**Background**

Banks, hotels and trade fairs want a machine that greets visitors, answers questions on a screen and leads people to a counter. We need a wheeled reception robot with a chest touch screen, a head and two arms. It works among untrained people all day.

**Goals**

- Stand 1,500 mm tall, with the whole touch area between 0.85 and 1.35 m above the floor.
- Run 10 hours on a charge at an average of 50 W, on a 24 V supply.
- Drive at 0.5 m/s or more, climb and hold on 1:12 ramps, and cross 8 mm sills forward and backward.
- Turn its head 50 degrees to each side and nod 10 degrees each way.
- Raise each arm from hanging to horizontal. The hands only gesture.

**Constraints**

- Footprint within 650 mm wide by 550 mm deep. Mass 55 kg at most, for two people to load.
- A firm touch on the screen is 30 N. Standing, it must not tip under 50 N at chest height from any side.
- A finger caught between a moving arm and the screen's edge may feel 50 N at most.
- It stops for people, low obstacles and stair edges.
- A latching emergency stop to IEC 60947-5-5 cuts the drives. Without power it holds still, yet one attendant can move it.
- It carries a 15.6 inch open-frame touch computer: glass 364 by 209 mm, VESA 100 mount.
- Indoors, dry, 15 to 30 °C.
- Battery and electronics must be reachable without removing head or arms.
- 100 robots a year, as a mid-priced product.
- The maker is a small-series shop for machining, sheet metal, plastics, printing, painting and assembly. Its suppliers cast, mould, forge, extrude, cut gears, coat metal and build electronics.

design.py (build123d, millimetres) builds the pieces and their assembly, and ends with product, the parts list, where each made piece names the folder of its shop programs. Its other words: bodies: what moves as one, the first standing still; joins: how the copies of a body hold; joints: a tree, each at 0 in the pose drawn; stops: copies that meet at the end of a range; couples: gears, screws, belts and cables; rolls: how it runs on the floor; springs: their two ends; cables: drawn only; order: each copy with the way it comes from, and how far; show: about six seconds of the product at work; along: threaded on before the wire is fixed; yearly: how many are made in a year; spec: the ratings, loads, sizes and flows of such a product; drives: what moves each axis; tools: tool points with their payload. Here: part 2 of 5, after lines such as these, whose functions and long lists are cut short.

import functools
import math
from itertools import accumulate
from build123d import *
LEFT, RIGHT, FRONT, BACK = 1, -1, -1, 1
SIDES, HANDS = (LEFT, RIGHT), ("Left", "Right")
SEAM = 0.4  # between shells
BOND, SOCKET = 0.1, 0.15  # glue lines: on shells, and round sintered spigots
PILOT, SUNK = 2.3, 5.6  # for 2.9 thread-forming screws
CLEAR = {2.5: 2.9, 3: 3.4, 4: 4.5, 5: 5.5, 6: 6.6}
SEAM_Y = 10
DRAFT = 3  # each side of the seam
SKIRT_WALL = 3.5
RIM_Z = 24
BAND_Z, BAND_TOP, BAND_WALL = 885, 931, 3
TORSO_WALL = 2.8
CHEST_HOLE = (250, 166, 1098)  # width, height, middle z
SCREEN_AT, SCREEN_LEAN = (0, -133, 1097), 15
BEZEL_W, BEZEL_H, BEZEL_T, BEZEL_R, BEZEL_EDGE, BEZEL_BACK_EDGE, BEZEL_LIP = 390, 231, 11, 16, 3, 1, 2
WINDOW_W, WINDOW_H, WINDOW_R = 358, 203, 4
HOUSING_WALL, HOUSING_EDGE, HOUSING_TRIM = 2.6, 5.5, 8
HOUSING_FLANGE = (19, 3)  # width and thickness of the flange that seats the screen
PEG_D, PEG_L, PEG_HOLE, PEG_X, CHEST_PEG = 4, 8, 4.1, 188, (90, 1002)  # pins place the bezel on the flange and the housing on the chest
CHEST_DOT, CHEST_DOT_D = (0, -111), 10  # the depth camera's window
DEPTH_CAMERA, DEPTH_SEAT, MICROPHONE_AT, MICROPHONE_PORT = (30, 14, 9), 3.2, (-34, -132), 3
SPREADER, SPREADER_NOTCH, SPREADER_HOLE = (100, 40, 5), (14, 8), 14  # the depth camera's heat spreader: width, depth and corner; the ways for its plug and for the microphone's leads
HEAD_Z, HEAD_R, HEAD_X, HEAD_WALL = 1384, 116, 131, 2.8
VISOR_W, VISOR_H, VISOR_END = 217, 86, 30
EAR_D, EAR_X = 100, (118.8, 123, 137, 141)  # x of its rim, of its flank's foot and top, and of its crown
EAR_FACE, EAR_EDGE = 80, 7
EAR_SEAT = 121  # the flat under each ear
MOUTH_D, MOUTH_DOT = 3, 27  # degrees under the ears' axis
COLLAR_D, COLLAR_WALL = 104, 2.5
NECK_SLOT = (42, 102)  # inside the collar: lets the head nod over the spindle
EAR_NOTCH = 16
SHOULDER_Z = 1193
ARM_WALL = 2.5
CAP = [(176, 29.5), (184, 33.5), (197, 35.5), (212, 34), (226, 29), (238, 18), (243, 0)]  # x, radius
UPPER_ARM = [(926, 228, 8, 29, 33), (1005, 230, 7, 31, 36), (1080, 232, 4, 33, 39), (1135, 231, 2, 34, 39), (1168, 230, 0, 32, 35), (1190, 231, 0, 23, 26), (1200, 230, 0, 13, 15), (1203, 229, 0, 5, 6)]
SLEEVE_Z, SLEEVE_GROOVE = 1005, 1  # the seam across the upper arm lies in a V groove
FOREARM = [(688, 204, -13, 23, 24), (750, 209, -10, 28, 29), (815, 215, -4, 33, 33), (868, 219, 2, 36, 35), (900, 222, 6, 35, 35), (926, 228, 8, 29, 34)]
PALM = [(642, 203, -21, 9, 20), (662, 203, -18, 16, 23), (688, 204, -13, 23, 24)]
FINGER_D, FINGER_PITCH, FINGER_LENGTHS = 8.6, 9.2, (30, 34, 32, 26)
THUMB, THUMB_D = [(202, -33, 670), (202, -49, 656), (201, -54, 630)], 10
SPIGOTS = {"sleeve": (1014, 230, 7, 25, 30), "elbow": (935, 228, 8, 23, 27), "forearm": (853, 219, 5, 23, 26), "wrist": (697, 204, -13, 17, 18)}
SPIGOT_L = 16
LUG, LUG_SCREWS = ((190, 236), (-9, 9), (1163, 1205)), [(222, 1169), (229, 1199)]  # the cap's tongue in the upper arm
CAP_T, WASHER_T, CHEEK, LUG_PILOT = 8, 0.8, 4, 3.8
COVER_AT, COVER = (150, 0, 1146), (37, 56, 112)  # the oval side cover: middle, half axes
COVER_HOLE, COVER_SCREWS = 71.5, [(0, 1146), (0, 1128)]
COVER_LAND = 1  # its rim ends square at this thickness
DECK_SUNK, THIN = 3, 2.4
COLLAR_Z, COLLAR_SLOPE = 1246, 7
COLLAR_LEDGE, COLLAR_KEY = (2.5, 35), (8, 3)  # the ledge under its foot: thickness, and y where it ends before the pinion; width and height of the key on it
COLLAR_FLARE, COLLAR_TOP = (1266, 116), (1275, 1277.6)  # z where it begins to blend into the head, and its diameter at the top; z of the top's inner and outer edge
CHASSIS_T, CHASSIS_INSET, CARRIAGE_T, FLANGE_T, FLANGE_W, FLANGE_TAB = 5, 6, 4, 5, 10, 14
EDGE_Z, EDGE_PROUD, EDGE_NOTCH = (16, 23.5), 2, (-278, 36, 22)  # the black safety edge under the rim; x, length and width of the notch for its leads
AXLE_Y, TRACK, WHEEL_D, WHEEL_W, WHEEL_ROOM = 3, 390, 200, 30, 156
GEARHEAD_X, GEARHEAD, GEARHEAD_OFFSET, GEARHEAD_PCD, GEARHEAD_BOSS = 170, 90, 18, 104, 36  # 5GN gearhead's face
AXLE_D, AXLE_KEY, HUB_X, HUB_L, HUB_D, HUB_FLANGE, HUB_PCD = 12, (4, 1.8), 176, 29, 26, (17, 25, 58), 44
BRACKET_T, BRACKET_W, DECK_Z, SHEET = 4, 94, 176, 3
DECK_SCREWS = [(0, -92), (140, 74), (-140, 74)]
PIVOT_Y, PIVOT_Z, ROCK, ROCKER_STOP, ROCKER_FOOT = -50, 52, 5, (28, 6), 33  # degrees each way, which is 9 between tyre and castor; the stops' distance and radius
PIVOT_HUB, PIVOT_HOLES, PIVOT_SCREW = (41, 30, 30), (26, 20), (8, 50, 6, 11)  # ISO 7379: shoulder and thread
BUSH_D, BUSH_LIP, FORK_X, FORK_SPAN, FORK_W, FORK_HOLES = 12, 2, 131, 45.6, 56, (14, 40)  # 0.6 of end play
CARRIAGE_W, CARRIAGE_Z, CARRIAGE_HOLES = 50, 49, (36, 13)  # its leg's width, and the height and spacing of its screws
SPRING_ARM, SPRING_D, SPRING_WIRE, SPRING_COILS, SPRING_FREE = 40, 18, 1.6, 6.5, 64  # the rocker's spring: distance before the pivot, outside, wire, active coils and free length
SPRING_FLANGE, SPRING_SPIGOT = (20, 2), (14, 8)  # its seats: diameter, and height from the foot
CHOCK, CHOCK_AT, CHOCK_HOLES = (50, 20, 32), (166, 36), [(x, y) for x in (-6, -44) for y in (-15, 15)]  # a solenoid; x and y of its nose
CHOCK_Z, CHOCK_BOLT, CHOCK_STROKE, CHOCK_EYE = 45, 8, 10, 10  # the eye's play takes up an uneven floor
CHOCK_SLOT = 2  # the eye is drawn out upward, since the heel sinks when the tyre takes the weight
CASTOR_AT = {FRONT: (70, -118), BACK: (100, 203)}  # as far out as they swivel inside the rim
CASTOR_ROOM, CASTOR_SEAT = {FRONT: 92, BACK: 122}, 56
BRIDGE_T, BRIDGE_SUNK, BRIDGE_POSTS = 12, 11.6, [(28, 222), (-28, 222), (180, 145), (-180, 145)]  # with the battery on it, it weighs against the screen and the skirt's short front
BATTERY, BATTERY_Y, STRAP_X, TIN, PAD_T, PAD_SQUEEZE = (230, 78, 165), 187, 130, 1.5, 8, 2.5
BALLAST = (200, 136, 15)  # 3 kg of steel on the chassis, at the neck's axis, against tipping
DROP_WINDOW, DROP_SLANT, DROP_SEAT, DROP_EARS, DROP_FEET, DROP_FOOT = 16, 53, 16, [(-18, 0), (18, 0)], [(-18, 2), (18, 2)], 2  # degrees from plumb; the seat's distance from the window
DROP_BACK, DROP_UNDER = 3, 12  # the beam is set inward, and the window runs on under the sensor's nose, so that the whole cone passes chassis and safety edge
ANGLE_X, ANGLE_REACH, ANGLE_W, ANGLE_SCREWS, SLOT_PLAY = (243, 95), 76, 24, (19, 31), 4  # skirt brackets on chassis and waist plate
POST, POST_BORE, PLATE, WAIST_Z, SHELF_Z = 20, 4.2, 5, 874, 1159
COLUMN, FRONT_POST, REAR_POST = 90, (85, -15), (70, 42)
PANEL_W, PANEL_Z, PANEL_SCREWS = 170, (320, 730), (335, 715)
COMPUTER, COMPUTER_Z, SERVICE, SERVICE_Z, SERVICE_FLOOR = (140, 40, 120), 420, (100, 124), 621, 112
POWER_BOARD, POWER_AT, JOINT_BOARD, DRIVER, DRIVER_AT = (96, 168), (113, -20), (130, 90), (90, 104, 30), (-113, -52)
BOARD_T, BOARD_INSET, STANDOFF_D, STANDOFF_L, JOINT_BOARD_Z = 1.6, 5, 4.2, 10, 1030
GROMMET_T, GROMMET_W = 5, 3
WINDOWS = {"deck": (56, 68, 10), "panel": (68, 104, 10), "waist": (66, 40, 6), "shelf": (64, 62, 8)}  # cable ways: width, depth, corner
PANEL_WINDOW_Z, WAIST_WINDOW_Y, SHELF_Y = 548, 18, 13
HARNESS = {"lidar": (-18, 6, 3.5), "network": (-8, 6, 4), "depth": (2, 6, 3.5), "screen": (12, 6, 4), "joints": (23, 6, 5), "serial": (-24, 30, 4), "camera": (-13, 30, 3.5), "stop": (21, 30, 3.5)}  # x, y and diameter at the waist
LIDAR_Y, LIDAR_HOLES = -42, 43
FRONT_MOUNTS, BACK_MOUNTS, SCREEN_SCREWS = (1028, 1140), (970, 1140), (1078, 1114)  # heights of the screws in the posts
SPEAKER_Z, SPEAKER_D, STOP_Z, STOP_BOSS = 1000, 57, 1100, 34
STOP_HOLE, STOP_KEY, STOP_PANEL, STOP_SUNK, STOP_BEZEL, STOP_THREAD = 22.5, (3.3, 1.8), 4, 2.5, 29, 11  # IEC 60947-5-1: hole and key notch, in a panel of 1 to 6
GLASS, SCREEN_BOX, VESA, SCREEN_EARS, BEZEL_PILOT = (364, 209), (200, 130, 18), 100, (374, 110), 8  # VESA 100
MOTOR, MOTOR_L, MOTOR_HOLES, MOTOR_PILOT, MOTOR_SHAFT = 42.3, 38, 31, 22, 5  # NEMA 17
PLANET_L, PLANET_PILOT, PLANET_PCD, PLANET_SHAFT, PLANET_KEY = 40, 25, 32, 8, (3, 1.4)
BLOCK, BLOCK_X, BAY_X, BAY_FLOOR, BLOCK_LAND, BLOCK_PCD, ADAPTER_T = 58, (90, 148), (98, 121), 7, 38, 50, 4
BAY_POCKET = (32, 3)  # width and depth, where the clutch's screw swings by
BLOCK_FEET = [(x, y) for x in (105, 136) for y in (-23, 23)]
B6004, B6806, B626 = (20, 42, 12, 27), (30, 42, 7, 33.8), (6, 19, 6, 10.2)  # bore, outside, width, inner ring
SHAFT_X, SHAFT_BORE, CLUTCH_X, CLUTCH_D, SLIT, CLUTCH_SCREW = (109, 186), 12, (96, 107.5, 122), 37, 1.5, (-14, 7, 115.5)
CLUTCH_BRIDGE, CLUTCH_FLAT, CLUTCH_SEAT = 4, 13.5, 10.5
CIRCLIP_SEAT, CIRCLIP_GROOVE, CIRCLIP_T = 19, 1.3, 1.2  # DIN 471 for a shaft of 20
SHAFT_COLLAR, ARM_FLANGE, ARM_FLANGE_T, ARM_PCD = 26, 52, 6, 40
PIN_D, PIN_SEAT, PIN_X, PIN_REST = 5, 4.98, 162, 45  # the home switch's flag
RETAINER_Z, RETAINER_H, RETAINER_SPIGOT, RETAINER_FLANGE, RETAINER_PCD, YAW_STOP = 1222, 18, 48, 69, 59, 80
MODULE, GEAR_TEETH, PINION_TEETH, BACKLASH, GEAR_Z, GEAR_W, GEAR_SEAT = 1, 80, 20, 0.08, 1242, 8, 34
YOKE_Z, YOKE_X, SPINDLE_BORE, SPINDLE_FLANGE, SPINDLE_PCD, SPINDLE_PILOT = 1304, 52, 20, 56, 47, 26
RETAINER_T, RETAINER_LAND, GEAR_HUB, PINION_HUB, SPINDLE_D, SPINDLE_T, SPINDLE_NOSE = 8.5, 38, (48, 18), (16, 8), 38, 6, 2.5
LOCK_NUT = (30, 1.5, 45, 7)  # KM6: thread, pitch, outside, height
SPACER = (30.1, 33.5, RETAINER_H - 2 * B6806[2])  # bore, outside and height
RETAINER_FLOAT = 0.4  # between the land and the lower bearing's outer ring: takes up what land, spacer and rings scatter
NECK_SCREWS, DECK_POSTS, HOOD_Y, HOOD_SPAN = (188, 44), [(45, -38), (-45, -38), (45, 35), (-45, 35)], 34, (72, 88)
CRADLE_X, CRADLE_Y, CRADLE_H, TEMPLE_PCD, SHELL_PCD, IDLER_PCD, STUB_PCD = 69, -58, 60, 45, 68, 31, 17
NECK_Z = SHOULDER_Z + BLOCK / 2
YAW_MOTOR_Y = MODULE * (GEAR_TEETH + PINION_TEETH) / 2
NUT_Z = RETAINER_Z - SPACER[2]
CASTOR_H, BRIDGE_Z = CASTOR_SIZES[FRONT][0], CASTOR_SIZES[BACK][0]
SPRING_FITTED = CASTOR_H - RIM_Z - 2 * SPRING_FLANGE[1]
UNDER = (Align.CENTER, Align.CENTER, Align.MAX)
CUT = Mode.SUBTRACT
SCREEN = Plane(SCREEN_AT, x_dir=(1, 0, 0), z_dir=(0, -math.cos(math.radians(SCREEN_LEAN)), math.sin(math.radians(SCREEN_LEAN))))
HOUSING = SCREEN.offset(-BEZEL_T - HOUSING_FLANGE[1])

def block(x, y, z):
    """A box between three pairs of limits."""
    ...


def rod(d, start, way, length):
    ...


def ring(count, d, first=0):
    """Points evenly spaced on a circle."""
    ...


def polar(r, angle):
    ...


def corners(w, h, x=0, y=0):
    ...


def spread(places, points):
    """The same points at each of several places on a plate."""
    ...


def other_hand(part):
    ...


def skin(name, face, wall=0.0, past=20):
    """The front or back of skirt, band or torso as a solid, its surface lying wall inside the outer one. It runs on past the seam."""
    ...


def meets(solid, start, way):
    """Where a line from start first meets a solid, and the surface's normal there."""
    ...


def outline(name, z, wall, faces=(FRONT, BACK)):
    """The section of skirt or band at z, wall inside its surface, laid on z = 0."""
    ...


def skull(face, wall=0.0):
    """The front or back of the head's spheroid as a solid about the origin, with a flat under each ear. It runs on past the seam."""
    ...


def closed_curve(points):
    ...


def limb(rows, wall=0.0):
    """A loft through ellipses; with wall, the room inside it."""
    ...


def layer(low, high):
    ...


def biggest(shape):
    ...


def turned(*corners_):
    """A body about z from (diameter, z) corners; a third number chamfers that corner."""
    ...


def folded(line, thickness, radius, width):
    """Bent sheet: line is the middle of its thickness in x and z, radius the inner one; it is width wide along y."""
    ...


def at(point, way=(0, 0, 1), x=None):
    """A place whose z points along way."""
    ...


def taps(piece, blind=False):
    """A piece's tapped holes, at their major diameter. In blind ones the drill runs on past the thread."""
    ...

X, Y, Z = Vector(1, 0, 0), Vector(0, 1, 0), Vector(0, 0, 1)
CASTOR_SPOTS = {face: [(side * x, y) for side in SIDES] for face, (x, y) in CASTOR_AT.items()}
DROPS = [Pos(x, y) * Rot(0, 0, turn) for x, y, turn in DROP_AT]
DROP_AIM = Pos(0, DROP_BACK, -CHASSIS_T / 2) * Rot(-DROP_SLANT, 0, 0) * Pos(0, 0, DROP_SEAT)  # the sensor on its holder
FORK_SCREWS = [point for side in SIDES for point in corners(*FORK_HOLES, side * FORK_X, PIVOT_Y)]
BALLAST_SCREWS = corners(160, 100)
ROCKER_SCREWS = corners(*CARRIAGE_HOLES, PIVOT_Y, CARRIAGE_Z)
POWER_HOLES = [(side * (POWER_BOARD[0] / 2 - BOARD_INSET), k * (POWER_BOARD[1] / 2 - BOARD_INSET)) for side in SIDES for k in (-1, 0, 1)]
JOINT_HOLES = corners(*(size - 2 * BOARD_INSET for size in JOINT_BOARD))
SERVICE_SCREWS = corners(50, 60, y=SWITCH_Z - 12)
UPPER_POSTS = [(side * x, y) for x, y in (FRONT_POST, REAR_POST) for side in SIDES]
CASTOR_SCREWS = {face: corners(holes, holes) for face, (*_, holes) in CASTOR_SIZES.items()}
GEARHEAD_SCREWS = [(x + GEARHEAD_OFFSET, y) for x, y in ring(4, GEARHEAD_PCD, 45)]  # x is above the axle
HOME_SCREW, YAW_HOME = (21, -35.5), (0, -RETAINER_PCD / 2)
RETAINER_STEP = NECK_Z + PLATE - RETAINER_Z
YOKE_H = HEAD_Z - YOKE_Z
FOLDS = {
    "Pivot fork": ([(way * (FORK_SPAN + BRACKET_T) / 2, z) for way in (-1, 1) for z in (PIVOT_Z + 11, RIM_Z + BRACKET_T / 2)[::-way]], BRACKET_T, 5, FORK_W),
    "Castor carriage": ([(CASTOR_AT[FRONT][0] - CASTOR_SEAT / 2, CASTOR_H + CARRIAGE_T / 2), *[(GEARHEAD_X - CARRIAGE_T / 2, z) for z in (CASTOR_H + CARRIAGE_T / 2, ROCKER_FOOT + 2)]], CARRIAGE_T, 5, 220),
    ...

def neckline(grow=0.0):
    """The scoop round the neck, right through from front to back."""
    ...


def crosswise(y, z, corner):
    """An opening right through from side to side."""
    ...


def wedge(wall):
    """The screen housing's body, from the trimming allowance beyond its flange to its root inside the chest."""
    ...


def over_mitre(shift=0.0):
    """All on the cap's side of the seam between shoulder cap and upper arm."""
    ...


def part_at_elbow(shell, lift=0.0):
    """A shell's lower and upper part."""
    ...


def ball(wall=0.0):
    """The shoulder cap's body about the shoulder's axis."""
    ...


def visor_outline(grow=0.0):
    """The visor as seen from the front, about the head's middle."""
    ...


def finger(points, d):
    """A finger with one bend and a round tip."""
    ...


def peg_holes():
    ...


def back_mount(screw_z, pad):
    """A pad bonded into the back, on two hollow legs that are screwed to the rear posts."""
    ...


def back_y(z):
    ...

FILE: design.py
def make_speaker_mount():
    seat = back_y(SPEAKER_Z) - 9
    with BuildPart() as part:
        add(back_mount(BACK_MOUNTS[0], (BACK_MOUNTS[0] - 11, SPEAKER_Z + 35)))
        add(rod(SPEAKER_D + 5, (0, seat - 3, SPEAKER_Z), Y, 20) & skin("torso", BACK, TORSO_WALL + 1.5))
        add([rod(SPEAKER_D + 0.3, (0, seat, SPEAKER_Z), -Y, 5), rod(SPEAKER_D - 7, (0, seat, SPEAKER_Z), Y, 20)], mode=CUT)
    return part.part


def make_button_mount():
    """A lug on each leg butts on the underside of the shoulder plate, which sets the back's height."""
    seat, y, low = back_y(STOP_Z) - STOP_SUNK, REAR_POST[1] + POST / 2, BACK_MOUNTS[1] + 5.5
    with BuildPart() as part:
        add(back_mount(BACK_MOUNTS[1], (STOP_Z - 21, BACK_MOUNTS[1] + 11)))
        with BuildSketch(*[Plane.YZ.offset(side * REAR_POST[0]) for side in SIDES]):
            Polygon((y, low), (y + 14, low), (y + 5, SHELF_Z), (y + 1, SHELF_Z), (y, SHELF_Z - 1), align=None)
        extrude(amount=4, both=True)
        with Locations(at((0, seat, STOP_Z), Y, Z)):
            add(tube(0, STOP_BOSS, -STOP_PANEL, STOP_SUNK + 1))
            add([tube(0, STOP_BEZEL + 0.6, 0, STOP_SUNK + 1), tube(0, STOP_HOLE, -STOP_PANEL, 0), keyway(STOP_HOLE, STOP_KEY, -STOP_PANEL, 0)], mode=CUT)
    return part.part


@functools.cache
def chest_dot(where=CHEST_DOT, wall=0.0):
    """A place on the housing's underside; its z points inward."""
    point, out = meets(wedge(0), (*where, 900), Z)
    return at(meets(wedge(wall), point + out, -out)[0], -out, X - out * out.X)


def tub(wall):
    """The wedge as far as the chest, to which its floor is shaped; with wall, the room inside it."""
    body = biggest(wedge(wall).cut(skin("torso", FRONT, -2 * BOND - wall)))
    floor = body.faces().sort_by_distance((0, -100, CHEST_HOLE[2]))[0]
    return body.fillet(HOUSING_EDGE - wall, floor.edges())


def housing_blank():
    return tub(0).split(HOUSING, Keep.BOTTOM).cut(tub(HOUSING_WALL)).solid()


def housing_window():
    return Pos(0, 10) * square((CHEST_HOLE[0], CHEST_HOLE[1] - 6), 12, -100, 0)


def make_screen_housing():
    """The tub behind the bezel, formed in one piece. Its floor is pinned and bonded to the chest, and the crease round it is filled before painting."""
    holes = [*peg_holes(), chest_dot() * tube(0, CHEST_DOT_D, -1, 5), chest_dot(MICROPHONE_AT) * tube(0, MICROPHONE_PORT, -1, 5)]
    with BuildPart() as part:
        add(HOUSING.location.inverse() * housing_blank())
        add([housing_window(), *[HOUSING.location.inverse() * hole for hole in holes]], mode=CUT)
    return part.part


def make_housing_flange():
    """Bonded flush on the housing's rim; the screen seats on it."""
    wide, thick = HOUSING_FLANGE
    with BuildPart() as part:
        with BuildSketch():
            RectangleRounded(BEZEL_W - 2, BEZEL_H - 2, BEZEL_R - 1)
            RectangleRounded(BEZEL_W - 2 * wide, BEZEL_H - 2 * wide, WINDOW_R, mode=CUT)
            with Locations(*[(0, way * SCREEN_EARS[1] / 2) for way in (1, -1)]):
                Rectangle(SCREEN_EARS[0] + 7, 14, mode=CUT)  # room for the screen's ears
            add(punch(PEG_D + 2 * SOCKET, turned_round([(PEG_X, 0)])), mode=CUT)
        extrude(amount=thick)
    return part.part


def make_bezel():
    with BuildPart() as part:
        with BuildSketch():
            RectangleRounded(BEZEL_W, BEZEL_H, BEZEL_R)
        extrude(amount=-BEZEL_T)
        fillet(part.edges().group_by(Axis.Z)[-1], BEZEL_EDGE)
        fillet(part.edges().group_by(Axis.Z)[0], BEZEL_BACK_EDGE)  # the arms pass this edge
        with BuildSketch():
            RectangleRounded(WINDOW_W, WINDOW_H, WINDOW_R)
        extrude(amount=-BEZEL_T, mode=CUT)
        with BuildSketch(Plane.XY.offset(-BEZEL_LIP)):
            RectangleRounded(GLASS[0] + 2, GLASS[1] + 2, WINDOW_R)
        extrude(amount=-BEZEL_T, mode=CUT)
        add([rod(PILOT, (x, y, -BEZEL_T), Z, BEZEL_PILOT) for x, y in corners(*SCREEN_EARS)], mode=CUT)
        add([rod(PEG_HOLE, (side * PEG_X, 0, -BEZEL_T), Z, PEG_L - HOUSING_FLANGE[1]) for side in SIDES], mode=CUT)
    return part.part


def oval_rings(wall, count, first):
    """Rings of points on the side cover's dome, from its foot to its crown."""
    a, b, c = (size - wall for size in COVER)
    steps = [math.radians(angle) for angle in (*range(-12, 84, 6), 84, 88)]
    return [[Vector(COVER_AT) + (a * math.sin(t), b * math.cos(t) * u, c * math.cos(t) * v) for u, v in ring(count, 2, first)] for t in steps]


def oval_dome(wall):
    return Solid.make_loft([Wire([closed_curve(points)]) for points in oval_rings(wall, 16, 10)])


def cover_trim():
    """A cone from the chest's middle through the line where the cover's rim has thinned to its land."""
    apex, torso = Vector(0, *COVER_AT[1:]), [skin("torso", face, -SEAM, 2) for face in (FRONT, BACK)]
    rim = [Vector((Edge.make_spline(list(line)) - torso[0] - torso[1]).vertices().sort_by(Axis.X)[0]) for line in zip(*oval_rings(COVER_LAND, 32, 180))]
    return Solid.make_loft([Wire([closed_curve([apex + (point - apex) * x / point.X for point in rim])]) for x in (COVER_AT[0] - 10, COVER_AT[0] + COVER[0] + 10)], ruled=True)


@functools.cache
def make_left_side_cover():
    """The oval over the armhole. Its two screws lie behind the arm."""
    x = BLOCK_X[1] + SHEET
    shell = oval_dome(0).cut(oval_dome(THIN))
    for face in (FRONT, BACK):
        shell = biggest(shell.cut(skin("torso", face, -SEAM, 2)))
    with BuildPart() as part:
        add(shell & cover_trim())
        add([(rod(11, (x, y, z), X, 50) & oval_dome(1)).solid() for y, z in COVER_SCREWS])
        add([rod(6.5, (x + 3, y, z), X, 50) for y, z in COVER_SCREWS], mode=CUT)
        add([rod(CLEAR[3], (x, y, z), X, 3) for y, z in COVER_SCREWS], mode=CUT)
        add(rod(COVER_HOLE, (x, 0, SHOULDER_Z), X, 50), mode=CUT)
    return part.part


def make_right_side_cover():
    return other_hand(make_left_side_cover())


COLLAR_FOOT = Pos(0, 0, COLLAR_Z) * Rot(COLLAR_SLOPE, 0, 0)


def over_collar_foot():
    return COLLAR_FOOT * block((-70, 70), (-70, 70), (0, 60))


def collar_key(grow=0.0):
    (wide, high), r = COLLAR_KEY, COLLAR_D / 2
    return block((r - COLLAR_WALL - 0.5, r + 1), (-wide / 2 - grow, wide / 2 + grow), (COLLAR_Z - 1, COLLAR_Z + high + 2 * grow))


@functools.cache
def torso_top(x):
    """Points over the top of the torso, from front to back."""
    reach = 1 - 0.22 * (abs(x) / 140) ** 3
    return [meets(skin("torso", FRONT if y < 0 else BACK), (x, SEAM_Y + y * reach, 1400), -Z)[0] for y in (-82, -66, -50, -34, -18, 16, 32, 48, 63, 78)]


def deck_body(sunk, narrowed=1.0):
    """The torso's top, sunk, as a loft from side to side."""
    sections = []
    for x in range(-140, 141, 20):
        line = [Vector(x, SEAM_Y + (point.Y - SEAM_Y) * narrowed, point.Z - sunk) for point in torso_top(abs(x))]
        low = [Vector(x, point.Y, 1200) for point in (line[-1], line[0])]
        sections.append(Wire([Edge.make_spline(line, parameters=[0, 1.2, 2.3, 3.3, 4.3, 6.4, 7.4, 8.4, 9.5, 10.9]), *(Edge.make_line(a, b) for a, b in zip([line[-1], *low], [*low, line[0]]))]))
    return Solid.make_loft(sections)


def make_neck_deck():
    """The sunk cover over the neck's drive. It stands on the neck plate; the collar seats on a ledge in its bore, and goes home only with its notch over the key."""
    floor, inner = NECK_Z + PLATE, deck_body(DECK_SUNK + 1.5)
    with BuildPart() as part:
        add(deck_body(DECK_SUNK) & Pos(0, 0, -DECK_SUNK - 3) * neckline(-SEAM))
        add(deck_body(DECK_SUNK + 2.6, 0.96), mode=CUT)
        for face in (FRONT, BACK):
            add((skin("torso", face, -2.0, 1) & layer(1225, 1300)).solid().cut(skin("torso", face, TORSO_WALL + SEAM)).cut(neckline(-SEAM)), mode=CUT)
        add(rod(COLLAR_D + 5, (0, 0, floor), Z, 60) & over_collar_foot() & inner)
        add([(rod(8, (x, y, floor), Z, 60) & inner).solid() for x, y in DECK_POSTS])
        add([rod(COLLAR_D + 0.3, (0, 0, floor), Z, 60), *[rod(PILOT, (x, y, floor), Z, 10) for x, y in DECK_POSTS]], mode=CUT)
        add(tube(COLLAR_D - 2 * COLLAR_WALL - 1, COLLAR_D + 5, floor, floor + 60) & COLLAR_FOOT * block((-70, 70), (-70, COLLAR_LEDGE[1]), (-COLLAR_LEDGE[0], 0)))
        add(collar_key())
    return part.part


def make_collar():
    """It flares into the head, which turns and nods just clear of it."""
    r, (start, wide), (inner, outer), foot = COLLAR_D / 2, COLLAR_FLARE, COLLAR_TOP, COLLAR_Z - 20
    with BuildPart() as part:
        with BuildSketch(Plane.XZ):
            with BuildLine():
                flare = TangentArc((r, start), (wide / 2 + 0.5, outer - 1.1), tangent=(0, 1))
                Polyline(flare @ 1, (wide / 2, outer), (r - COLLAR_WALL, inner), (r - COLLAR_WALL, foot), (r, foot), (r, start))
            make_face()
        revolve(axis=Axis.Z)
        add(over_collar_foot(), mode=Mode.INTERSECT)
        chamfer(part.faces().filter_by(GeomType.PLANE).sort_by(Axis.Z)[0].outer_wire().edges(), 0.6)
        add(collar_key(SOCKET), mode=CUT)
    return part.part


# ---------------------------------------------------------------- head, about the pitch axis


def head_blank(face):
    keep = block((-200, 200), (face * SEAM / 2, face * 200), (-200, 200))
    return (skull(face) & keep).solid().cut(skull(face, HEAD_WALL)).solid()


def neck_slot():
    with BuildPart() as part:
        with BuildSketch():
            SlotOverall(NECK_SLOT[1], NECK_SLOT[0], rotation=90)
        extrude(amount=-150)
    return part.part


def ear_notches():
    span = (-EAR_NOTCH / 2, EAR_NOTCH / 2)
    return crosswise(span, span, 2.5)


def shell_screws(faces=(FRONT, BACK)):
    """Seat and normal of the screws under the ears."""
    lean = math.radians(DRAFT)
    return [(Vector(side * (EAR_SEAT - abs(y) * math.tan(lean)), y, z), Vector(side * math.cos(lean), math.copysign(math.sin(lean), y)))
            for side in SIDES for face in faces for y, z in ring(4, SHELL_PCD, 45) if y * face > 0]


MOUTH = Vector(0, *polar(-1, MOUTH_DOT))


def countersunk(depth):
    """The hole for a 2.9 countersunk screw."""
    return turned((0, 3), (SUNK, 3), (SUNK, 0), (CLEAR[3], (CLEAR[3] - SUNK) / 2), (CLEAR[3], -depth), (0, -depth))


def head_half(face):
    with BuildPart() as part:
        add(head_blank(face))
        add(neck_slot(), mode=CUT)
        add(ear_notches(), mode=CUT)
        add([at(seat, out) * countersunk(5) for seat, out in shell_screws([face])], mode=CUT)
    return part.part


def make_face_shell():
    with BuildPart() as part:
        add(head_half(FRONT))
        extrude(visor_outline(BOND), amount=150, mode=CUT)
        add(rod(MOUTH_D, MOUTH * (HEAD_R - 5), MOUTH, 10), mode=CUT)
    return part.part


def make_back_shell():
    return head_half(BACK)


def make_visor():
    with BuildPart() as part:
        add(head_blank(FRONT))
        extrude(visor_outline(), amount=150, mode=Mode.INTERSECT)
    return part.part


def make_visor_ledge():
    """Bonded behind the visor's upper and lower edge as its rebate."""
    with BuildPart() as part:
        add(block((-72, 72), (-150, -40), (-VISOR_H / 2 - 17, -VISOR_H / 2 + 7)))
        add(skull(FRONT, HEAD_WALL + BOND), mode=Mode.INTERSECT)
        add(skull(FRONT, HEAD_WALL + 2.1), mode=CUT)
        add(rod(MOUTH_D, MOUTH * HEAD_R, -MOUTH, 8), mode=CUT)
    return part.part


def make_ear():
    """A disc over the shell's screws, with a sloping flank and a low crown; two hooks snap into the notch between the shells, and their barbs slope so that it can be prised off."""
    (rim, base, brow, crown), r, catch = EAR_X, EAR_D / 2, EAR_SEAT - HEAD_WALL - 0.4

    def profile(wall):
        with BuildSketch() as sketch:
            with BuildLine():
                face = TangentArc((crown - wall, 0), (brow - wall, EAR_FACE / 2 - wall / 2), tangent=(0, 1))
                Polyline(face @ 1, (base - wall / 3, r - wall), *[(rim, r)] * (not wall), (rim + THIN / 2, r - THIN), (rim + THIN / 2, 0), face @ 0)
            make_face()
            fillet(sketch.vertices().sort_by_distance(face @ 1)[0], EAR_EDGE - wall)
        return sketch.sketch

    with BuildPart() as part:
        with BuildSketch():
            add(profile(0))
            add(profile(THIN), mode=CUT)
        revolve(axis=Axis.X)
        with BuildSketch(Plane.XZ):
            z = EAR_NOTCH / 2 - 0.15
            Polygon((catch - 4, z - 1.8), (crown - 1.5, z - 1.8), (crown - 1.5, z), (catch, z), (catch - 0.4, z + 0.8), (catch - 1, z + 0.8), (catch - 4, z - 0.6), align=None)
            mirror(about=Plane.XZ)
        extrude(amount=5, both=True)
    return part.part


def make_temple():
    """A cup on each side of the cradle, to which both shells of the head are screwed."""
    x = CRADLE_X + SHEET
    with BuildPart() as part:
        add(at((0, 0, 0), X) * turned((30, x), (57, x), (60, 106), (80, 106), (80, EAR_SEAT), (56, EAR_SEAT), (52.6, x + 3), (30, x + 3)))
        for seat, out in shell_screws()[:4]:
            split(bisect_by=Plane(seat - out * (HEAD_WALL + 0.05), z_dir=out), keep=Keep.BOTTOM)
            add(rod(PILOT, seat, -out, 16), mode=CUT)
        add([rod(CLEAR[3], (x, y, z), X, 3) for y, z in ring(4, TEMPLE_PCD, 45)], mode=CUT)
    return part.part


def make_neck_hood():
    """Turns with the yoke, just inside the head, and closes the slot in which the head nods."""
    wall = HEAD_WALL + 3
    with BuildPart() as part:
        with BuildSketch(Plane.XY.rotated((-90 - HOOD_SPAN[1] / 2, 0, 0))):
            Ellipse(HEAD_X - wall, HEAD_R - wall)
            Ellipse(HEAD_X - wall - 2, HEAD_R - wall - 2, mode=CUT)
            Rectangle(HOOD_SPAN[0], HEAD_R, align=(Align.CENTER, Align.MIN), mode=Mode.INTERSECT)
        revolve(axis=Axis.X, revolution_arc=HOOD_SPAN[1])
        add([(rod(8, (0, way * HOOD_Y, -YOKE_H), -Z, 40) & rod(2 * (HEAD_R - wall - 1), (-10, 0, 0), X, 20)).solid() for way in (1, -1)])
        add([rod(SPINDLE_FLANGE + 1, (0, 0, 0), -Z, 150), *[rod(PILOT, (0, way * HOOD_Y, -YOKE_H), -Z, 9) for way in (1, -1)]], mode=CUT)
    return part.part


# ---------------------------------------------------------------- arms


def oval(joint, grow, low, high):
    _, x, y, a, b = SPIGOTS[joint]
    with BuildPart() as part:
        with BuildSketch(Plane((x, y, low))):
            Ellipse(a + grow, b + grow)
        extrude(amount=high - low)
    return part.part


def spigot(joint, root):
    """A hollow oval tongue from the height root, with a lead-in."""
    z, x, y, *_ = SPIGOTS[joint]
    tip = z + math.copysign(SPIGOT_L / 2, z - root)
    with BuildPart() as part:
        add(oval(joint, 0, *sorted((root, tip))))
        chamfer(part.edges().sort_by_distance((x, y, 2 * tip - root)).filter_by(Plane.XY)[0], 0.8)
        add(oval(joint, -ARM_WALL, *sorted((root, tip))), mode=CUT)
    return part.part


def socketed(shell, rows, joint):
    """The shell with a collar inside that takes a spigot."""
    z = SPIGOTS[joint][0]
    with BuildPart() as part:
        add(shell)
        add(limb(rows, 1.2) & layer(z - SPIGOT_L / 2, z + SPIGOT_L / 2))
        add(oval(joint, SOCKET, z - SPIGOT_L / 2 - 0.1, z + SPIGOT_L / 2 + 0.1), mode=CUT)
    return part.part


def make_shoulder_cap():
    """Screwed to the shaft's flange; its tongue carries the upper arm."""
    face = SHAFT_X[1]
    with BuildPart() as tongue:
        add(block(*LUG))
        chamfer(tongue.faces().sort_by(Axis.X)[-1].edges(), 1)
    with BuildPart() as part:
        add(ball() & over_mitre())
        add(ball(ARM_WALL) & block((face + CAP_T, 300), (-50, 50), (1100, 1300)), mode=CUT)
        add(at((0, 0, SHOULDER_Z), X) * turned((0, CAP[0][0]), (ARM_FLANGE + 2, CAP[0][0]), (ARM_FLANGE + 0.4, CAP[0][0] + 0.8), (ARM_FLANGE + 0.4, face), (0, face)), mode=CUT)
        add(tongue.part)
        add([rod(CLEAR[4], (face, y, SHOULDER_Z + z), X, CAP_T) for y, z in ring(4, ARM_PCD, 45)], mode=CUT)
        add([rod(LUG_PILOT, (x, -10, z), Y, 20) for x, z in LUG_SCREWS], mode=CUT)
    return part.part


@functools.cache
def make_left_upper_arm():
    """Its head is solid round the slot for the cap's tongue."""
    (_, tip), cheek, (low, high) = LUG[0], LUG[1][1] + SOCKET, LUG[2]
    head = block((190, tip + 5), (-50, 50), (low - 7, high + 7))
    with BuildPart() as part:
        add(limb(UPPER_ARM) & layer(SLEEVE_Z + SEAM, 1300))
        chamfer(part.faces().sort_by(Axis.Z)[0].edges(), SLEEVE_GROOVE)
        add(ball())
        add(limb(UPPER_ARM, ARM_WALL).cut(head), mode=CUT)
        add(over_mitre(-SEAM), mode=CUT)
        add(block((180, tip + 1), (-cheek, cheek), (low - SOCKET, high + SOCKET)), mode=CUT)
        add([rod(d, (x, y, z), Y, 40) for x, z in LUG_SCREWS for d, y in ((LUG_PILOT, -21), (5, cheek), (10, cheek + CHEEK))], mode=CUT)
    return socketed(part.part, UPPER_ARM, "sleeve")


@functools.cache
def make_left_sleeve():
    with BuildPart() as part:
        add(limb(UPPER_ARM) & layer(UPPER_ARM[0][0] + SEAM, SLEEVE_Z))
        chamfer(part.faces().sort_by(Axis.Z)[-1].edges(), SLEEVE_GROOVE)
        add(limb(UPPER_ARM, ARM_WALL) & layer(900, SLEEVE_Z - 3), mode=CUT)
        add(oval("sleeve", -ARM_WALL, SLEEVE_Z - 4, SLEEVE_Z), mode=CUT)
        add(spigot("sleeve", SLEEVE_Z))
    return socketed(part.part, UPPER_ARM, "elbow")


@functools.cache
def make_left_elbow():
    """The wedge that sets the elbow's bend, with a spigot up and one down."""
    top = FOREARM[-1][0]
    with BuildPart() as part:
        add(part_at_elbow(limb(FOREARM).cut(limb(FOREARM, ARM_WALL) & layer(800, top - 3)))[-1])
        add(spigot("forearm", top - 14))
        add(oval("forearm", 0, top - 14, top - 1) & limb(FOREARM, 1.2))
        add(oval("forearm", -ARM_WALL, top - 15, top - 3) & limb(FOREARM, ARM_WALL + 1), mode=CUT)
        add(spigot("elbow", top))
        add(rod(24, (*SPIGOTS["elbow"][1:3], top), -Z, 4), mode=CUT)
    return part.part


@functools.cache
def make_left_forearm():
    with BuildPart() as part:
        add(limb(FOREARM) & layer(FOREARM[0][0] + SEAM, 1000))
        add(limb(FOREARM, ARM_WALL), mode=CUT)
        add(part_at_elbow(part.part, -SEAM)[0], mode=Mode.REPLACE)
    return socketed(socketed(part.part, FOREARM, "forearm"), FOREARM, "wrist")


def tenon(grow):
    z, x, y, *_ = PALM[0]
    return block((x - 3.5 - grow, x + 3.5 + grow), (y - 11 - grow, y + 11 + grow), (z - 1, z + 9 + grow))


THUMB_WAY = (Vector(THUMB[1]) - Vector(THUMB[0])).normalized()


@functools.cache
def make_left_palm():
    top = PALM[-1][0]
    with BuildPart() as part:
        add(limb(PALM))
        add(oval("wrist", -ARM_WALL, top - 10, top), mode=CUT)
        add(spigot("wrist", top))
        add([tenon(SOCKET), rod(THUMB_D + 2 * SOCKET, THUMB[0], THUMB_WAY, 30)], mode=CUT)
    return part.part


@functools.cache
def make_left_fingers():
    z, x, y, a, b = PALM[0]
    with BuildPart() as part:
        with BuildSketch(Plane((x, y, z))):
            Ellipse(a, b)
        with BuildSketch(Plane((x, y - 0.5, z - 6))):
            Ellipse(a - 1, b + 0.5)
        loft()
        add(tenon(0))
        for k, length in enumerate(FINGER_LENGTHS):
            root = Vector(x, y - 0.5 + (k - 1.5) * FINGER_PITCH, z - 3)
            add(finger([root, root + (2.5, -2, -length / 2), root + (-2, -4, -length)], FINGER_D))
    return part.part


@functools.cache
def make_left_thumb():
    return finger(THUMB, THUMB_D)


def make_right_upper_arm():
    return other_hand(make_left_upper_arm())


def make_right_sleeve():
    return other_hand(make_left_sleeve())


def make_right_elbow():
    return other_hand(make_left_elbow())


def make_right_forearm():
    return other_hand(make_left_forearm())


def make_right_palm():
    return other_hand(make_left_palm())


def make_right_fingers():
    return other_hand(make_left_fingers())


def make_right_thumb():
    return other_hand(make_left_thumb())

# ---------------------------------------------------------------- chassis and frame


def punch(d, points):
    """Round holes, to be taken from a plate's sketch."""
    return Compound([Face(Wire.make_circle(d / 2, Plane((x, y, 0)))) for x, y in points])


def turned_round(points, y=0):
    """Points of the left side, and the same turned half round to the right."""
    return [(side * u, y + side * v) for side in SIDES for u, v in points]

def keyway(bore, key, low, high):
    """DIN 6885: key is its width and its depth in the hub."""
    return block((0, bore / 2 + key[1]), (-key[0] / 2, key[0] / 2), (low, high))


def make_chassis_plate():
    with BuildPart() as part:
        with BuildSketch():
            add(outline("skirt", RIM_Z, CHASSIS_INSET))
            with Locations(*turned_round([(TRACK / 2, 0)], AXLE_Y)):
                RectangleRounded(WHEEL_W + 8, WHEEL_ROOM, 6, mode=CUT)
            with Locations((EDGE_NOTCH[0], SEAM_Y)):
                RectangleRounded(*EDGE_NOTCH[1:], 4, mode=CUT)
            for face in (FRONT, BACK):
                add(punch(CASTOR_ROOM[face], CASTOR_SPOTS[face]), mode=CUT)
            with Locations(*DROPS), Locations((0, DROP_UNDER / 2)):
                RectangleRounded(DROP_WINDOW, DROP_WINDOW + DROP_UNDER, 3, mode=CUT)
            add(punch(CLEAR[5], corners(COLUMN, COLUMN) + DECK_SCREWS + BRIDGE_POSTS + BALLAST_SCREWS), mode=CUT)
        extrude(amount=CHASSIS_T, dir=Z)
        with Locations(*[at((x, y, 0), -Z) for x, y in FORK_SCREWS]):  # their cones centre the forks, and so set the wheels straight
            CounterSinkHole(CLEAR[4] / 2, CLEAR[4], counter_sink_angle=90)
        add(taps("Chassis plate"), mode=CUT)
    return part.part


def make_ballast_plate():
    """Lies on the chassis under the motors; the lower posts pass through its windows."""
    wide, deep, thick = BALLAST
    with BuildPart() as part:
        with BuildSketch():
            RectangleRounded(wide, deep, 8)
            with Locations(*corners(COLUMN, COLUMN)):
                RectangleRounded(POST + 2, POST + 2, 2, mode=CUT)
        extrude(amount=thick)
        add(taps("Ballast plate"), mode=CUT)
    return part.part


def make_heat_spreader():
    """Bonded on the depth camera's back with heat-conducting epoxy, and black, so that it radiates. Its origin is on the camera's axis."""
    microphone = (chest_dot().inverse() * chest_dot(MICROPHONE_AT, HOUSING_WALL)).position
    with BuildPart() as part:
        with BuildSketch():
            with Locations((0, (SPREADER_NOTCH[1] - SPREADER[1]) / 2)):
                RectangleRounded(*SPREADER)
            Rectangle(*SPREADER_NOTCH, mode=CUT)
            add(punch(SPREADER_HOLE, [(round(microphone.X), round(microphone.Y))]), mode=CUT)
        extrude(amount=SHEET)
    return part.part


def make_motor_bracket():
    """The rocker's side, with the gearmotor behind the pivot. Two lobes end its swing on the chassis, and the eye in its heel takes the chock's bolt. Its x and y are the robot's y and z."""
    (reach, r), half, angle = ROCKER_STOP, BRACKET_W / 2, math.radians(ROCK)
    z, stop_z = WHEEL_D / 2, PIVOT_Z - (PIVOT_Z - RIM_Z - r - reach * math.sin(angle)) / math.cos(angle)
    toe, heel, top = PIVOT_Y - reach - 2 * r, CHOCK_Z - CHOCK_EYE, z + GEARHEAD_OFFSET + half
    with BuildPart() as part:
        with BuildSketch() as plate:
            Polygon((toe, ROCKER_FOOT), (AXLE_Y + half, heel), (AXLE_Y + half, top), (AXLE_Y - half, top), (toe, CASTOR_H), align=None)
            fillet(plate.vertices(), 5)
            with Locations(*[(PIVOT_Y + way * reach, stop_z) for way in (1, -1)]):
                Circle(r)
            add(punch(GEARHEAD_BOSS + 0.3, [(AXLE_Y, z)]), mode=CUT)
            add(punch(CLEAR[6], [(AXLE_Y + v, z + u) for u, v in GEARHEAD_SCREWS]), mode=CUT)
            add(punch(CLEAR[4], ROCKER_SCREWS), mode=CUT)
            with Locations((CHOCK_AT[1], CHOCK_Z + CHOCK_SLOT / 2)):
                SlotCenterToCenter(CHOCK_SLOT, CHOCK_EYE, rotation=90, mode=CUT)
        extrude(amount=BRACKET_T)
    return part.part


def make_pivot_fork():
    """The pivot screw's shoulder passes one leg, and is drawn against the other."""
    with BuildPart() as part:
        add(folded(*FOLDS["Pivot fork"]))
        with BuildSketch(Plane.YZ) as side:
            half = [(FORK_W / 2, 0), (FORK_W / 2, RIM_Z + 22), (12, PIVOT_Z + 10)]
            Polygon(*half, *[(-y, z) for y, z in half[::-1]], align=None)
            fillet(side.vertices(), 5)
        extrude(amount=FORK_SPAN, both=True, mode=Mode.INTERSECT)
        add([rod(d, (0, 0, PIVOT_Z), way, FORK_SPAN) for d, way in ((PIVOT_SCREW[0], X), (PIVOT_SCREW[2] + 0.1, -X))], mode=CUT)
        add(taps("Pivot fork"), mode=CUT)
    return part.part


def make_pivot_hub():
    """A block under the castor carriage, on the line from tyre to castor, so that both its bushes bear."""
    end = PIVOT_HUB[0] / 2
    with BuildPart() as part:
        with Locations((0, 0, CASTOR_H - PIVOT_Z)):
            Box(*PIVOT_HUB, align=UNDER)
        add(at((0, 0, 0), X) * turned((0, -end), (BUSH_D + 1, -end), (BUSH_D, 0.5 - end), (BUSH_D, end - 0.5), (BUSH_D + 1, end), (0, end)), mode=CUT)
        add(taps("Pivot hub", blind=True), mode=CUT)
    return part.part


def make_wheel_hub():
    start, end, d = HUB_FLANGE
    with BuildPart() as part:
        add(turned((AXLE_D, 0, 0.5), (HUB_D, 0, 0.5), (HUB_D, start), (d, start, 0.5), (d, end, 0.5), (HUB_D, end), (HUB_D, HUB_L, 0.5), (AXLE_D, HUB_L, 0.5)))
        add(keyway(AXLE_D, AXLE_KEY, 0, HUB_L), mode=CUT)
        add(taps("Wheel hub"), mode=CUT)
    return part.part


def make_castor_bridge():
    """Stands on four posts across the back of the chassis, with the rear castors under it and the battery on it."""
    with BuildPart() as part:
        with BuildSketch() as plate:
            half = [(198, 110), (198, 190), (150, 238)]
            Polygon(*half, *[(-x, y) for x, y in half[::-1]], align=None)
            fillet(plate.vertices(), 12)
        extrude(amount=BRIDGE_T)
        with Locations(*[(x, y, BRIDGE_T) for x, y in BRIDGE_POSTS]):
            CounterSinkHole(CLEAR[5] / 2, BRIDGE_SUNK / 2, counter_sink_angle=90)
        add(taps("Castor bridge"), mode=CUT)
    return part.part


@functools.cache
def make_left_castor_carriage():
    """The rocker's arm: it is screwed to the motor bracket, lies on the pivot hub, and reaches forward and inward over the front castor. Its y is 0 at the pivot."""
    x, y, seat, half = CASTOR_AT[FRONT][0], CASTOR_AT[FRONT][1] - PIVOT_Y, CASTOR_SEAT / 2, CARRIAGE_W / 2
    inner, outer = FORK_X - PIVOT_HUB[0] / 2, FORK_X + PIVOT_HUB[0] / 2
    with BuildPart() as part:
        add(folded(*FOLDS["Castor carriage"]))
        with BuildSketch() as plan:
            Polygon((x - seat, y - seat), (x + seat, y - seat), (outer, -2 * half), (outer, -half), (GEARHEAD_X + 10, -half), (GEARHEAD_X + 10, half), (inner - 10, half), (x - seat, y + seat), align=None)
            fillet(plan.vertices(), 5)
        extrude(amount=2 * CASTOR_H, mode=Mode.INTERSECT)
        with Locations(*[(u, v, CASTOR_H + CARRIAGE_T) for u, v in corners(*PIVOT_HOLES, FORK_X)]):  # their cones centre it on the hub
            CounterSinkHole(CLEAR[4] / 2, CLEAR[4], counter_sink_angle=90)
        add([*[rod(CLEAR[5], (x + u, y + v, CASTOR_H), Z, CARRIAGE_T) for u, v in CASTOR_SCREWS[FRONT]], *taps("Left castor carriage")], mode=CUT)
    return part.part


def make_right_castor_carriage():
    return other_hand(make_left_castor_carriage())


def make_rocker_spring():
    """A compression spring with closed and ground ends, at its fitted length. It lifts the rocker's arm, and so presses the drive wheel down."""
    with BuildPart() as part:
        with BuildSketch():
            Circle(SPRING_D / 2)
            Circle(SPRING_D / 2 - SPRING_WIRE, mode=CUT)
        extrude(amount=SPRING_FITTED)
    return part.part


def make_spring_seat():
    """One stands on the chassis and one hangs under the castor carriage: the spring bears on the flange, and the spigot keeps it there."""
    (flange, thick), (spigot, high) = SPRING_FLANGE, SPRING_SPIGOT
    with BuildPart() as part:
        add(turned((CLEAR[4], 0), (flange, 0, 0.3), (flange, thick, 0.3), (spigot, thick), (spigot, high, 1), (CLEAR[4], high)))
    return part.part


def make_drop_sensor_holder():
    """An arch that aims its sensor outward through the window in the chassis. Its origin lies in the window, and -y is outward."""
    low, high, back = [tuple((DROP_AIM * Pos(0, y, z)).position)[1:] for y, z in ((7, 0), (-11.5, 0), (-11.5, -3.5))]
    with BuildPart() as part:
        with BuildSketch(Plane.YZ):
            Polygon((-2.5, 0), (low[0], 0), low, high, back, (back[0], DROP_FOOT), (-2.5, DROP_FOOT), align=None)
        extrude(amount=23, both=True)
        add(DROP_AIM * block((-DROP_WINDOW / 2, DROP_WINDOW / 2), (-DROP_WINDOW / 2, DROP_WINDOW), (-2 * DROP_SEAT, 1)), mode=CUT)
        add([DROP_AIM * rod(PILOT, (x, y, 0), -Z, 8.5) for x, y in DROP_EARS], mode=CUT)
        add([rod(CLEAR[3], (x, y, 0), Z, DROP_FOOT) for x, y in DROP_FEET], mode=CUT)
    return part.part


def make_battery_tray():
    with BuildPart() as part:
        add(folded(*FOLDS["Battery tray"]))
        add([rod(CLEAR[5], (0, way * STRAP_X, 0), Z, TIN) for way in (1, -1)], mode=CUT)
    return part.part


def make_battery_strap():
    with BuildPart() as part:
        add(folded(*FOLDS["Battery strap"]))
        add([rod(6, (way * STRAP_X, 0, 0), Z, TIN) for way in (1, -1)], mode=CUT)
    return part.part


def make_battery_pad():
    with BuildPart() as part:
        with BuildSketch():
            RectangleRounded(BATTERY[0] - 20, 24, 3)
        extrude(amount=PAD_T)
    return part.part


def make_deck():
    """Stands over the motors, braces the posts and carries the power electronics."""
    with BuildPart() as part:
        with BuildSketch():
            with Locations((0, -11)):
                RectangleRounded(332, 194, 12)
            RectangleRounded(*WINDOWS["deck"], mode=CUT)
            with Locations(*corners(COLUMN, COLUMN)):
                RectangleRounded(POST + 0.5, POST + 0.5, 1.5, mode=CUT)
            add(punch(CLEAR[5], DECK_SCREWS), mode=CUT)
            add(punch(STANDOFF_D, spread([Pos(*POWER_AT)], POWER_HOLES)), mode=CUT)
        extrude(amount=SHEET)
        add(taps("Deck"), mode=CUT)
    return part.part


def post_section():
    """20 x 20 slot 6 profile."""
    side = [(10, -9), (10, -3.1), (8.2, -3.1), (8.2, -5.5), (6.6, -5.5), (3.9, -2.8), (3.9, 2.8), (6.6, 5.5), (8.2, 5.5), (8.2, 3.1), (10, 3.1), (10, 9)]
    return [(c * x - s * y, s * x + c * y) for c, s in ((1, 0), (0, 1), (-1, 0), (0, -1)) for x, y in side]


def post(name, length):
    with BuildPart() as part:
        with BuildSketch():
            Polygon(*post_section(), align=None)
            Circle(POST_BORE / 2, mode=CUT)
        extrude(amount=length)
        add(taps(name), mode=CUT)
    return part.part


def make_deck_post():
    return post("Deck post", DECK_Z - RIM_Z)


def make_bridge_post():
    return post("Bridge post", BRIDGE_Z - RIM_Z)


def make_lower_post():
    return post("Lower post", WAIST_Z - RIM_Z)


def make_upper_post():
    return post("Upper post", SHELF_Z - WAIST_Z - PLATE)


def make_computer_panel():
    with BuildPart() as part:
        with BuildSketch():
            with Locations((0, sum(PANEL_Z) / 2)):
                RectangleRounded(PANEL_W, PANEL_Z[1] - PANEL_Z[0], 12)
            with Locations((0, PANEL_WINDOW_Z), (0, COMPUTER_Z)):
                RectangleRounded(*WINDOWS["panel"], mode=CUT)
            add(punch(CLEAR[4], [(side * COLUMN / 2, z) for side in SIDES for z in PANEL_SCREWS]), mode=CUT)
            add(punch(CLEAR[3], SERVICE_SCREWS), mode=CUT)
        extrude(amount=SHEET)
        add(taps("Computer panel"), mode=CUT)
    return part.part


def make_waist_plate():
    with BuildPart() as part:
        with BuildSketch():
            add(outline("band", BAND_Z, SKIRT_WALL + SEAM))
            with Locations((0, WAIST_WINDOW_Y)):
                RectangleRounded(*WINDOWS["waist"], mode=CUT)
            add(punch(CLEAR[5], corners(COLUMN, COLUMN) + UPPER_POSTS), mode=CUT)
            add(punch(CLEAR[2.5], corners(LIDAR_HOLES, LIDAR_HOLES, y=LIDAR_Y)), mode=CUT)
        extrude(amount=PLATE, dir=Z)
        add(taps("Waist plate"), mode=CUT)
    return part.part


def grommet(window, gripped=()):
    """Rubber bonded into a cable way: a lining, or a comb whose slit holes grip the cables (x, y, diameter) and take their weight."""
    w, deep, corner = WINDOWS[window]
    with BuildPart() as part:
        with BuildSketch():
            RectangleRounded(w - 2 * BOND, deep - 2 * BOND, corner - BOND)
            if not gripped:
                RectangleRounded(w - 2 * GROMMET_W, deep - 2 * GROMMET_W, corner - GROMMET_W, mode=CUT)
            for x, y, d in gripped:
                with Locations((x, y)):
                    Circle(d / 2 - 0.25, mode=CUT)
                    Rectangle(1.5, deep, align=(Align.CENTER, Align.MIN if y > 0 else Align.MAX), mode=CUT)
        extrude(amount=GROMMET_T)
    return part.part


def make_deck_grommet():
    return grommet("deck")


def make_panel_grommet():
    return grommet("panel")


def make_waist_grommet():
    return grommet("waist", [(x, y - WAIST_WINDOW_Y, d) for x, y, d in HARNESS.values()])


def make_shelf_grommet():
    return grommet("shelf")


def make_board_carrier():
    with BuildPart() as part:
        with BuildSketch():
            RectangleRounded(2 * FRONT_POST[0] + 16, JOINT_BOARD[1] + 10, 6)
            RectangleRounded(90, 56, 10, mode=CUT)
            add(punch(CLEAR[4], corners(2 * FRONT_POST[0], 70)), mode=CUT)
            add(punch(STANDOFF_D, JOINT_HOLES), mode=CUT)
        extrude(amount=SHEET)
    return part.part


def board(size, holes):
    with BuildPart() as part:
        with BuildSketch():
            Rectangle(*size)
            add(punch(3.2, holes), mode=CUT)
        extrude(amount=BOARD_T)
    return part.part


def make_power_board():
    return board(POWER_BOARD, POWER_HOLES)


def make_joint_board():
    return board(JOINT_BOARD, JOINT_HOLES)


def make_shoulder_plate():
    with BuildPart() as part:
        with BuildSketch():
            with Locations((0, SHELF_Y)):
                RectangleRounded(2 * BLOCK_X[1] - 2, 90, 6)
                RectangleRounded(*WINDOWS["shelf"], mode=CUT)
            add(punch(CLEAR[5], UPPER_POSTS), mode=CUT)
            add(punch(CLEAR[4], turned_round(BLOCK_FEET)), mode=CUT)
            add(punch(10, DECK_POSTS[2:]), mode=CUT)  # the driver's way to the neck deck's screws
        extrude(amount=PLATE)
    return part.part


VESA_FACE = SCREEN.offset(-BEZEL_T - SCREEN_BOX[2])


def make_left_screen_bracket():
    """Its flared tip finds the post, and its leg springs over it; the slots let the bezel seat on the housing."""
    with BuildPart() as part:
        add(folded(*FOLDS["Screen bracket"]))
        with BuildSketch(Plane.YZ) as side:
            Polygon((-62, 20), (-62, -18), (-12, -72), (0, -96), (0, -140), (32, -140), (32, -96), (62, -88), (62, 20), align=None)
            fillet(side.vertices(), 5)
            with Locations(*[tuple(VESA_FACE.to_local_coords(Vector(0, FRONT_POST[1], z)))[1:] for z in SCREEN_SCREWS]):
                SlotCenterToCenter(SLOT_PLAY, CLEAR[4], rotation=90 + SCREEN_LEAN, mode=CUT)
        extrude(amount=120, mode=Mode.INTERSECT)
        add([rod(CLEAR[4], (VESA / 2, way * VESA / 2, 0), -Z, SHEET) for way in (1, -1)], mode=CUT)
    return part.part


def make_right_screen_bracket():
    return other_hand(make_left_screen_bracket())


def make_skirt_bracket():
    """Its slot lets the skirt be set on shims on the rim."""
    with BuildPart() as part:
        add(folded(*FOLDS["Skirt bracket"]))
        with BuildSketch(Plane.YZ):
            with Locations((0, ANGLE_REACH)):
                SlotCenterToCenter(SLOT_PLAY, CLEAR[4], rotation=90)
        extrude(amount=SHEET, mode=CUT)
        add([rod(CLEAR[4], (x, 0, 0), Z, SHEET) for x in ANGLE_SCREWS], mode=CUT)
    return part.part


# ---------------------------------------------------------------- shoulder drive

BEARING_X = BLOCK_X[1] - 2 * B6004[2]


def make_shoulder_block():
    """Motor seat and bearing seat, bored in line, with the clutch's bay between them."""
    (start, end), bore = BLOCK_X, B6004[1]
    with BuildPart() as part:
        add(block(BLOCK_X, (-BLOCK / 2, BLOCK / 2), (-BLOCK / 2, BLOCK / 2)))
        add(at((0, 0, 0), X) * turned((0, start), (BLOCK_LAND + 1, start), (BLOCK_LAND, start + 0.5), (BLOCK_LAND, BEARING_X), (bore, BEARING_X), (bore, end - 0.5), (bore + 1, end), (0, end)), mode=CUT)
        add(block(BAY_X, (-BLOCK, BLOCK), (BAY_FLOOR - BLOCK / 2, BLOCK)), mode=CUT)
        with BuildSketch(Plane((sum(BAY_X) / 2, 0, BAY_FLOOR - BLOCK / 2))):
            RectangleRounded(BAY_X[1] - BAY_X[0], BAY_POCKET[0], 8)
        extrude(amount=-BAY_POCKET[1], mode=CUT)
        add(taps("Shoulder block", blind=True), mode=CUT)
    return part.part


def make_motor_adapter():
    d, bore = BLOCK_LAND - 0.05, PLANET_PILOT + 0.05
    with BuildPart() as part:
        add(turned((bore, 0, 0.5), (BLOCK - 1, 0, 0.5), (BLOCK - 1, ADAPTER_T, 0.5), (d, ADAPTER_T), (d, ADAPTER_T + 2, 0.5), (bore, ADAPTER_T + 2, 0.5)))
        add([rod(CLEAR[3], (x, y, 0), Z, 10) for x, y in ring(4, BLOCK_PCD) + ring(4, PLANET_PCD, 45)], mode=CUT)
    return part.part


def make_bearing_cap():
    """Holds the bearings in, and carries the home switch and the side cover."""
    with BuildPart() as part:
        with BuildSketch() as plate:
            Polygon((-10, -73), (10, -73), (36, -38), (36, 30), (-36, 30), (-36, -38), align=None)
            fillet(plate.vertices(), 10)
            Circle(18.5, mode=CUT)
            add(punch(CLEAR[3], ring(4, BLOCK_PCD)), mode=CUT)
        extrude(amount=SHEET)
        add(taps("Bearing cap"), mode=CUT)
    return part.part


def make_shoulder_shaft():
    """Hollow, with the arm's flange at its outer end. Its bearings lie between its collar and a circlip."""
    (start, end), d, back = SHAFT_X, B6004[0], SHAFT_X[1] - ARM_FLANGE_T
    with BuildPart() as part:
        add(turned((SHAFT_BORE, start), (d, start, 0.5), (d, BLOCK_X[1]), (SHAFT_COLLAR, BLOCK_X[1]), (SHAFT_COLLAR, back), (ARM_FLANGE, back, 0.5), (ARM_FLANGE, end, 0.5), (SHAFT_BORE, end)))
        add(tube(CIRCLIP_SEAT, SHAFT_COLLAR, BEARING_X - CIRCLIP_GROOVE, BEARING_X), mode=CUT)
        add([rod(PIN_SEAT, (0, 0, PIN_X), polar(1, PIN_REST - 90), 20), *taps("Shoulder shaft")], mode=CUT)
    return part.part


def make_clutch_hub():
    """Keyed to the gearbox. A cross slit frees its band, a flat lets that bend, and disc springs draw it round the shaft, on which it slips at 2.5 N m.
    That is twice what the arm's weight asks, and less than motor or brake give: a finger between arm and bezel slips it, and 7 N under the hand lifts the arm off."""
    (start, step, end), d, (u, seat, z), across = CLUTCH_X, B6004[0], CLUTCH_SCREW, (-CLUTCH_D, CLUTCH_D)
    with BuildPart() as part:
        add(turned((PLANET_SHAFT, start, 0.5), (SHAFT_COLLAR, start, 0.5), (SHAFT_COLLAR, step - 3), (CLUTCH_D, step - 3, 0.5), (CLUTCH_D, end, 0.5), (d, end, 0.5), (d, step), (PLANET_SHAFT, step)))
        add(keyway(PLANET_SHAFT, PLANET_KEY, start, step), mode=CUT)
        add(block((-CLUTCH_D, CLUTCH_BRIDGE), across, (step, step + SLIT)), mode=CUT)
        add(block((-CLUTCH_D, 0), (-SLIT / 2, SLIT / 2), (step, end)), mode=CUT)
        add(block(across, (CLUTCH_FLAT, CLUTCH_D), (start, end)), mode=CUT)
        add([rod(CLUTCH_SEAT, (u, seat, z), Y, 20), rod(CLEAR[4], (u, 0, z), Y, seat), *taps("Clutch hub")], mode=CUT)
    return part.part


# ---------------------------------------------------------------- neck


def make_neck_plate():
    with BuildPart() as part:
        with BuildSketch() as plate:
            half = [(54, -45), (101, -30), (101, 30), (54, 43), (24, 43), (24, 73)]
            Polygon(*half, *[(-x, y) for x, y in half[::-1]], align=None)
            fillet(plate.vertices(), 4)
            Circle(RETAINER_SPIGOT / 2 + 0.1, mode=CUT)
            add(punch(MOTOR_PILOT + 0.6, [(0, YAW_MOTOR_Y)]), mode=CUT)  # room to set the gears' mesh
            add(punch(CLEAR[5], [YAW_HOME]), mode=CUT)
            add(punch(CLEAR[3], corners(MOTOR_HOLES, MOTOR_HOLES, y=YAW_MOTOR_Y)), mode=CUT)
            add(punch(CLEAR[4], corners(*NECK_SCREWS)), mode=CUT)
            add(punch(CLEAR[3], DECK_POSTS), mode=CUT)
        extrude(amount=PLATE)
        add(taps("Neck plate"), mode=CUT)
    return part.part


RETAINER_BORE, RETAINER_SLIDE = B6806[1] - 0.02, B6806[1]  # N7 above, H7 below


def make_neck_retainer():
    """The upper bearing is pressed onto the land and locates the spindle. The lower one slides in its seat, clear of the land, so the nut cannot preload the balls."""
    bore, wide, step, top = RETAINER_BORE, B6806[2], RETAINER_STEP, RETAINER_H
    deep = wide + RETAINER_FLOAT
    with BuildPart() as part:
        add(turned((RETAINER_SLIDE, 0, 0.5), (RETAINER_SPIGOT, 0, 0.5), (RETAINER_SPIGOT, step), (RETAINER_FLANGE, step, 0.3), (RETAINER_FLANGE, step + RETAINER_T, 0.3), (RETAINER_SPIGOT, step + RETAINER_T),
                   (RETAINER_SPIGOT, top, 0.5), (bore, top, 0.5), (bore, top - wide), (RETAINER_LAND, top - wide), (RETAINER_LAND, deep), (RETAINER_SLIDE, deep)))
        with Locations(*[(x, y, step + RETAINER_T) for x, y in ring(4, RETAINER_PCD, 45)]):
            CounterSinkHole(CLEAR[3] / 2, CLEAR[3], counter_sink_angle=90)
        add(taps("Neck retainer"), mode=CUT)
    return part.part


def make_neck_spindle():
    d, low, high, gear = B6806[0], NUT_Z - LOCK_NUT[3] - YOKE_Z, RETAINER_Z + RETAINER_H - YOKE_Z, GEAR_Z + GEAR_HUB[1] - YOKE_Z
    with BuildPart() as part:
        add(turned((SPINDLE_BORE, low, 1), (d, low, 1), (d, high), (GEAR_SEAT - 0.04, high), (GEAR_SEAT - 0.04, gear), (SPINDLE_D, gear),
                   (SPINDLE_D, -SPINDLE_T), (SPINDLE_FLANGE, -SPINDLE_T, 0.5), (SPINDLE_FLANGE, 0, 0.5), (SPINDLE_PILOT, 0), (SPINDLE_PILOT, SPINDLE_NOSE, 0.5), (SPINDLE_BORE, SPINDLE_NOSE, 1)))
        add(taps("Neck spindle"), mode=CUT)
    return part.part


def make_neck_spacer():
    """One lies between the inner rings and one under them: the nut clamps a solid stack, and touches neither seal nor outer ring."""
    bore, d, high = SPACER
    return turned((bore, 0, 0.3), (d, 0), (d, high), (bore, high, 0.3))
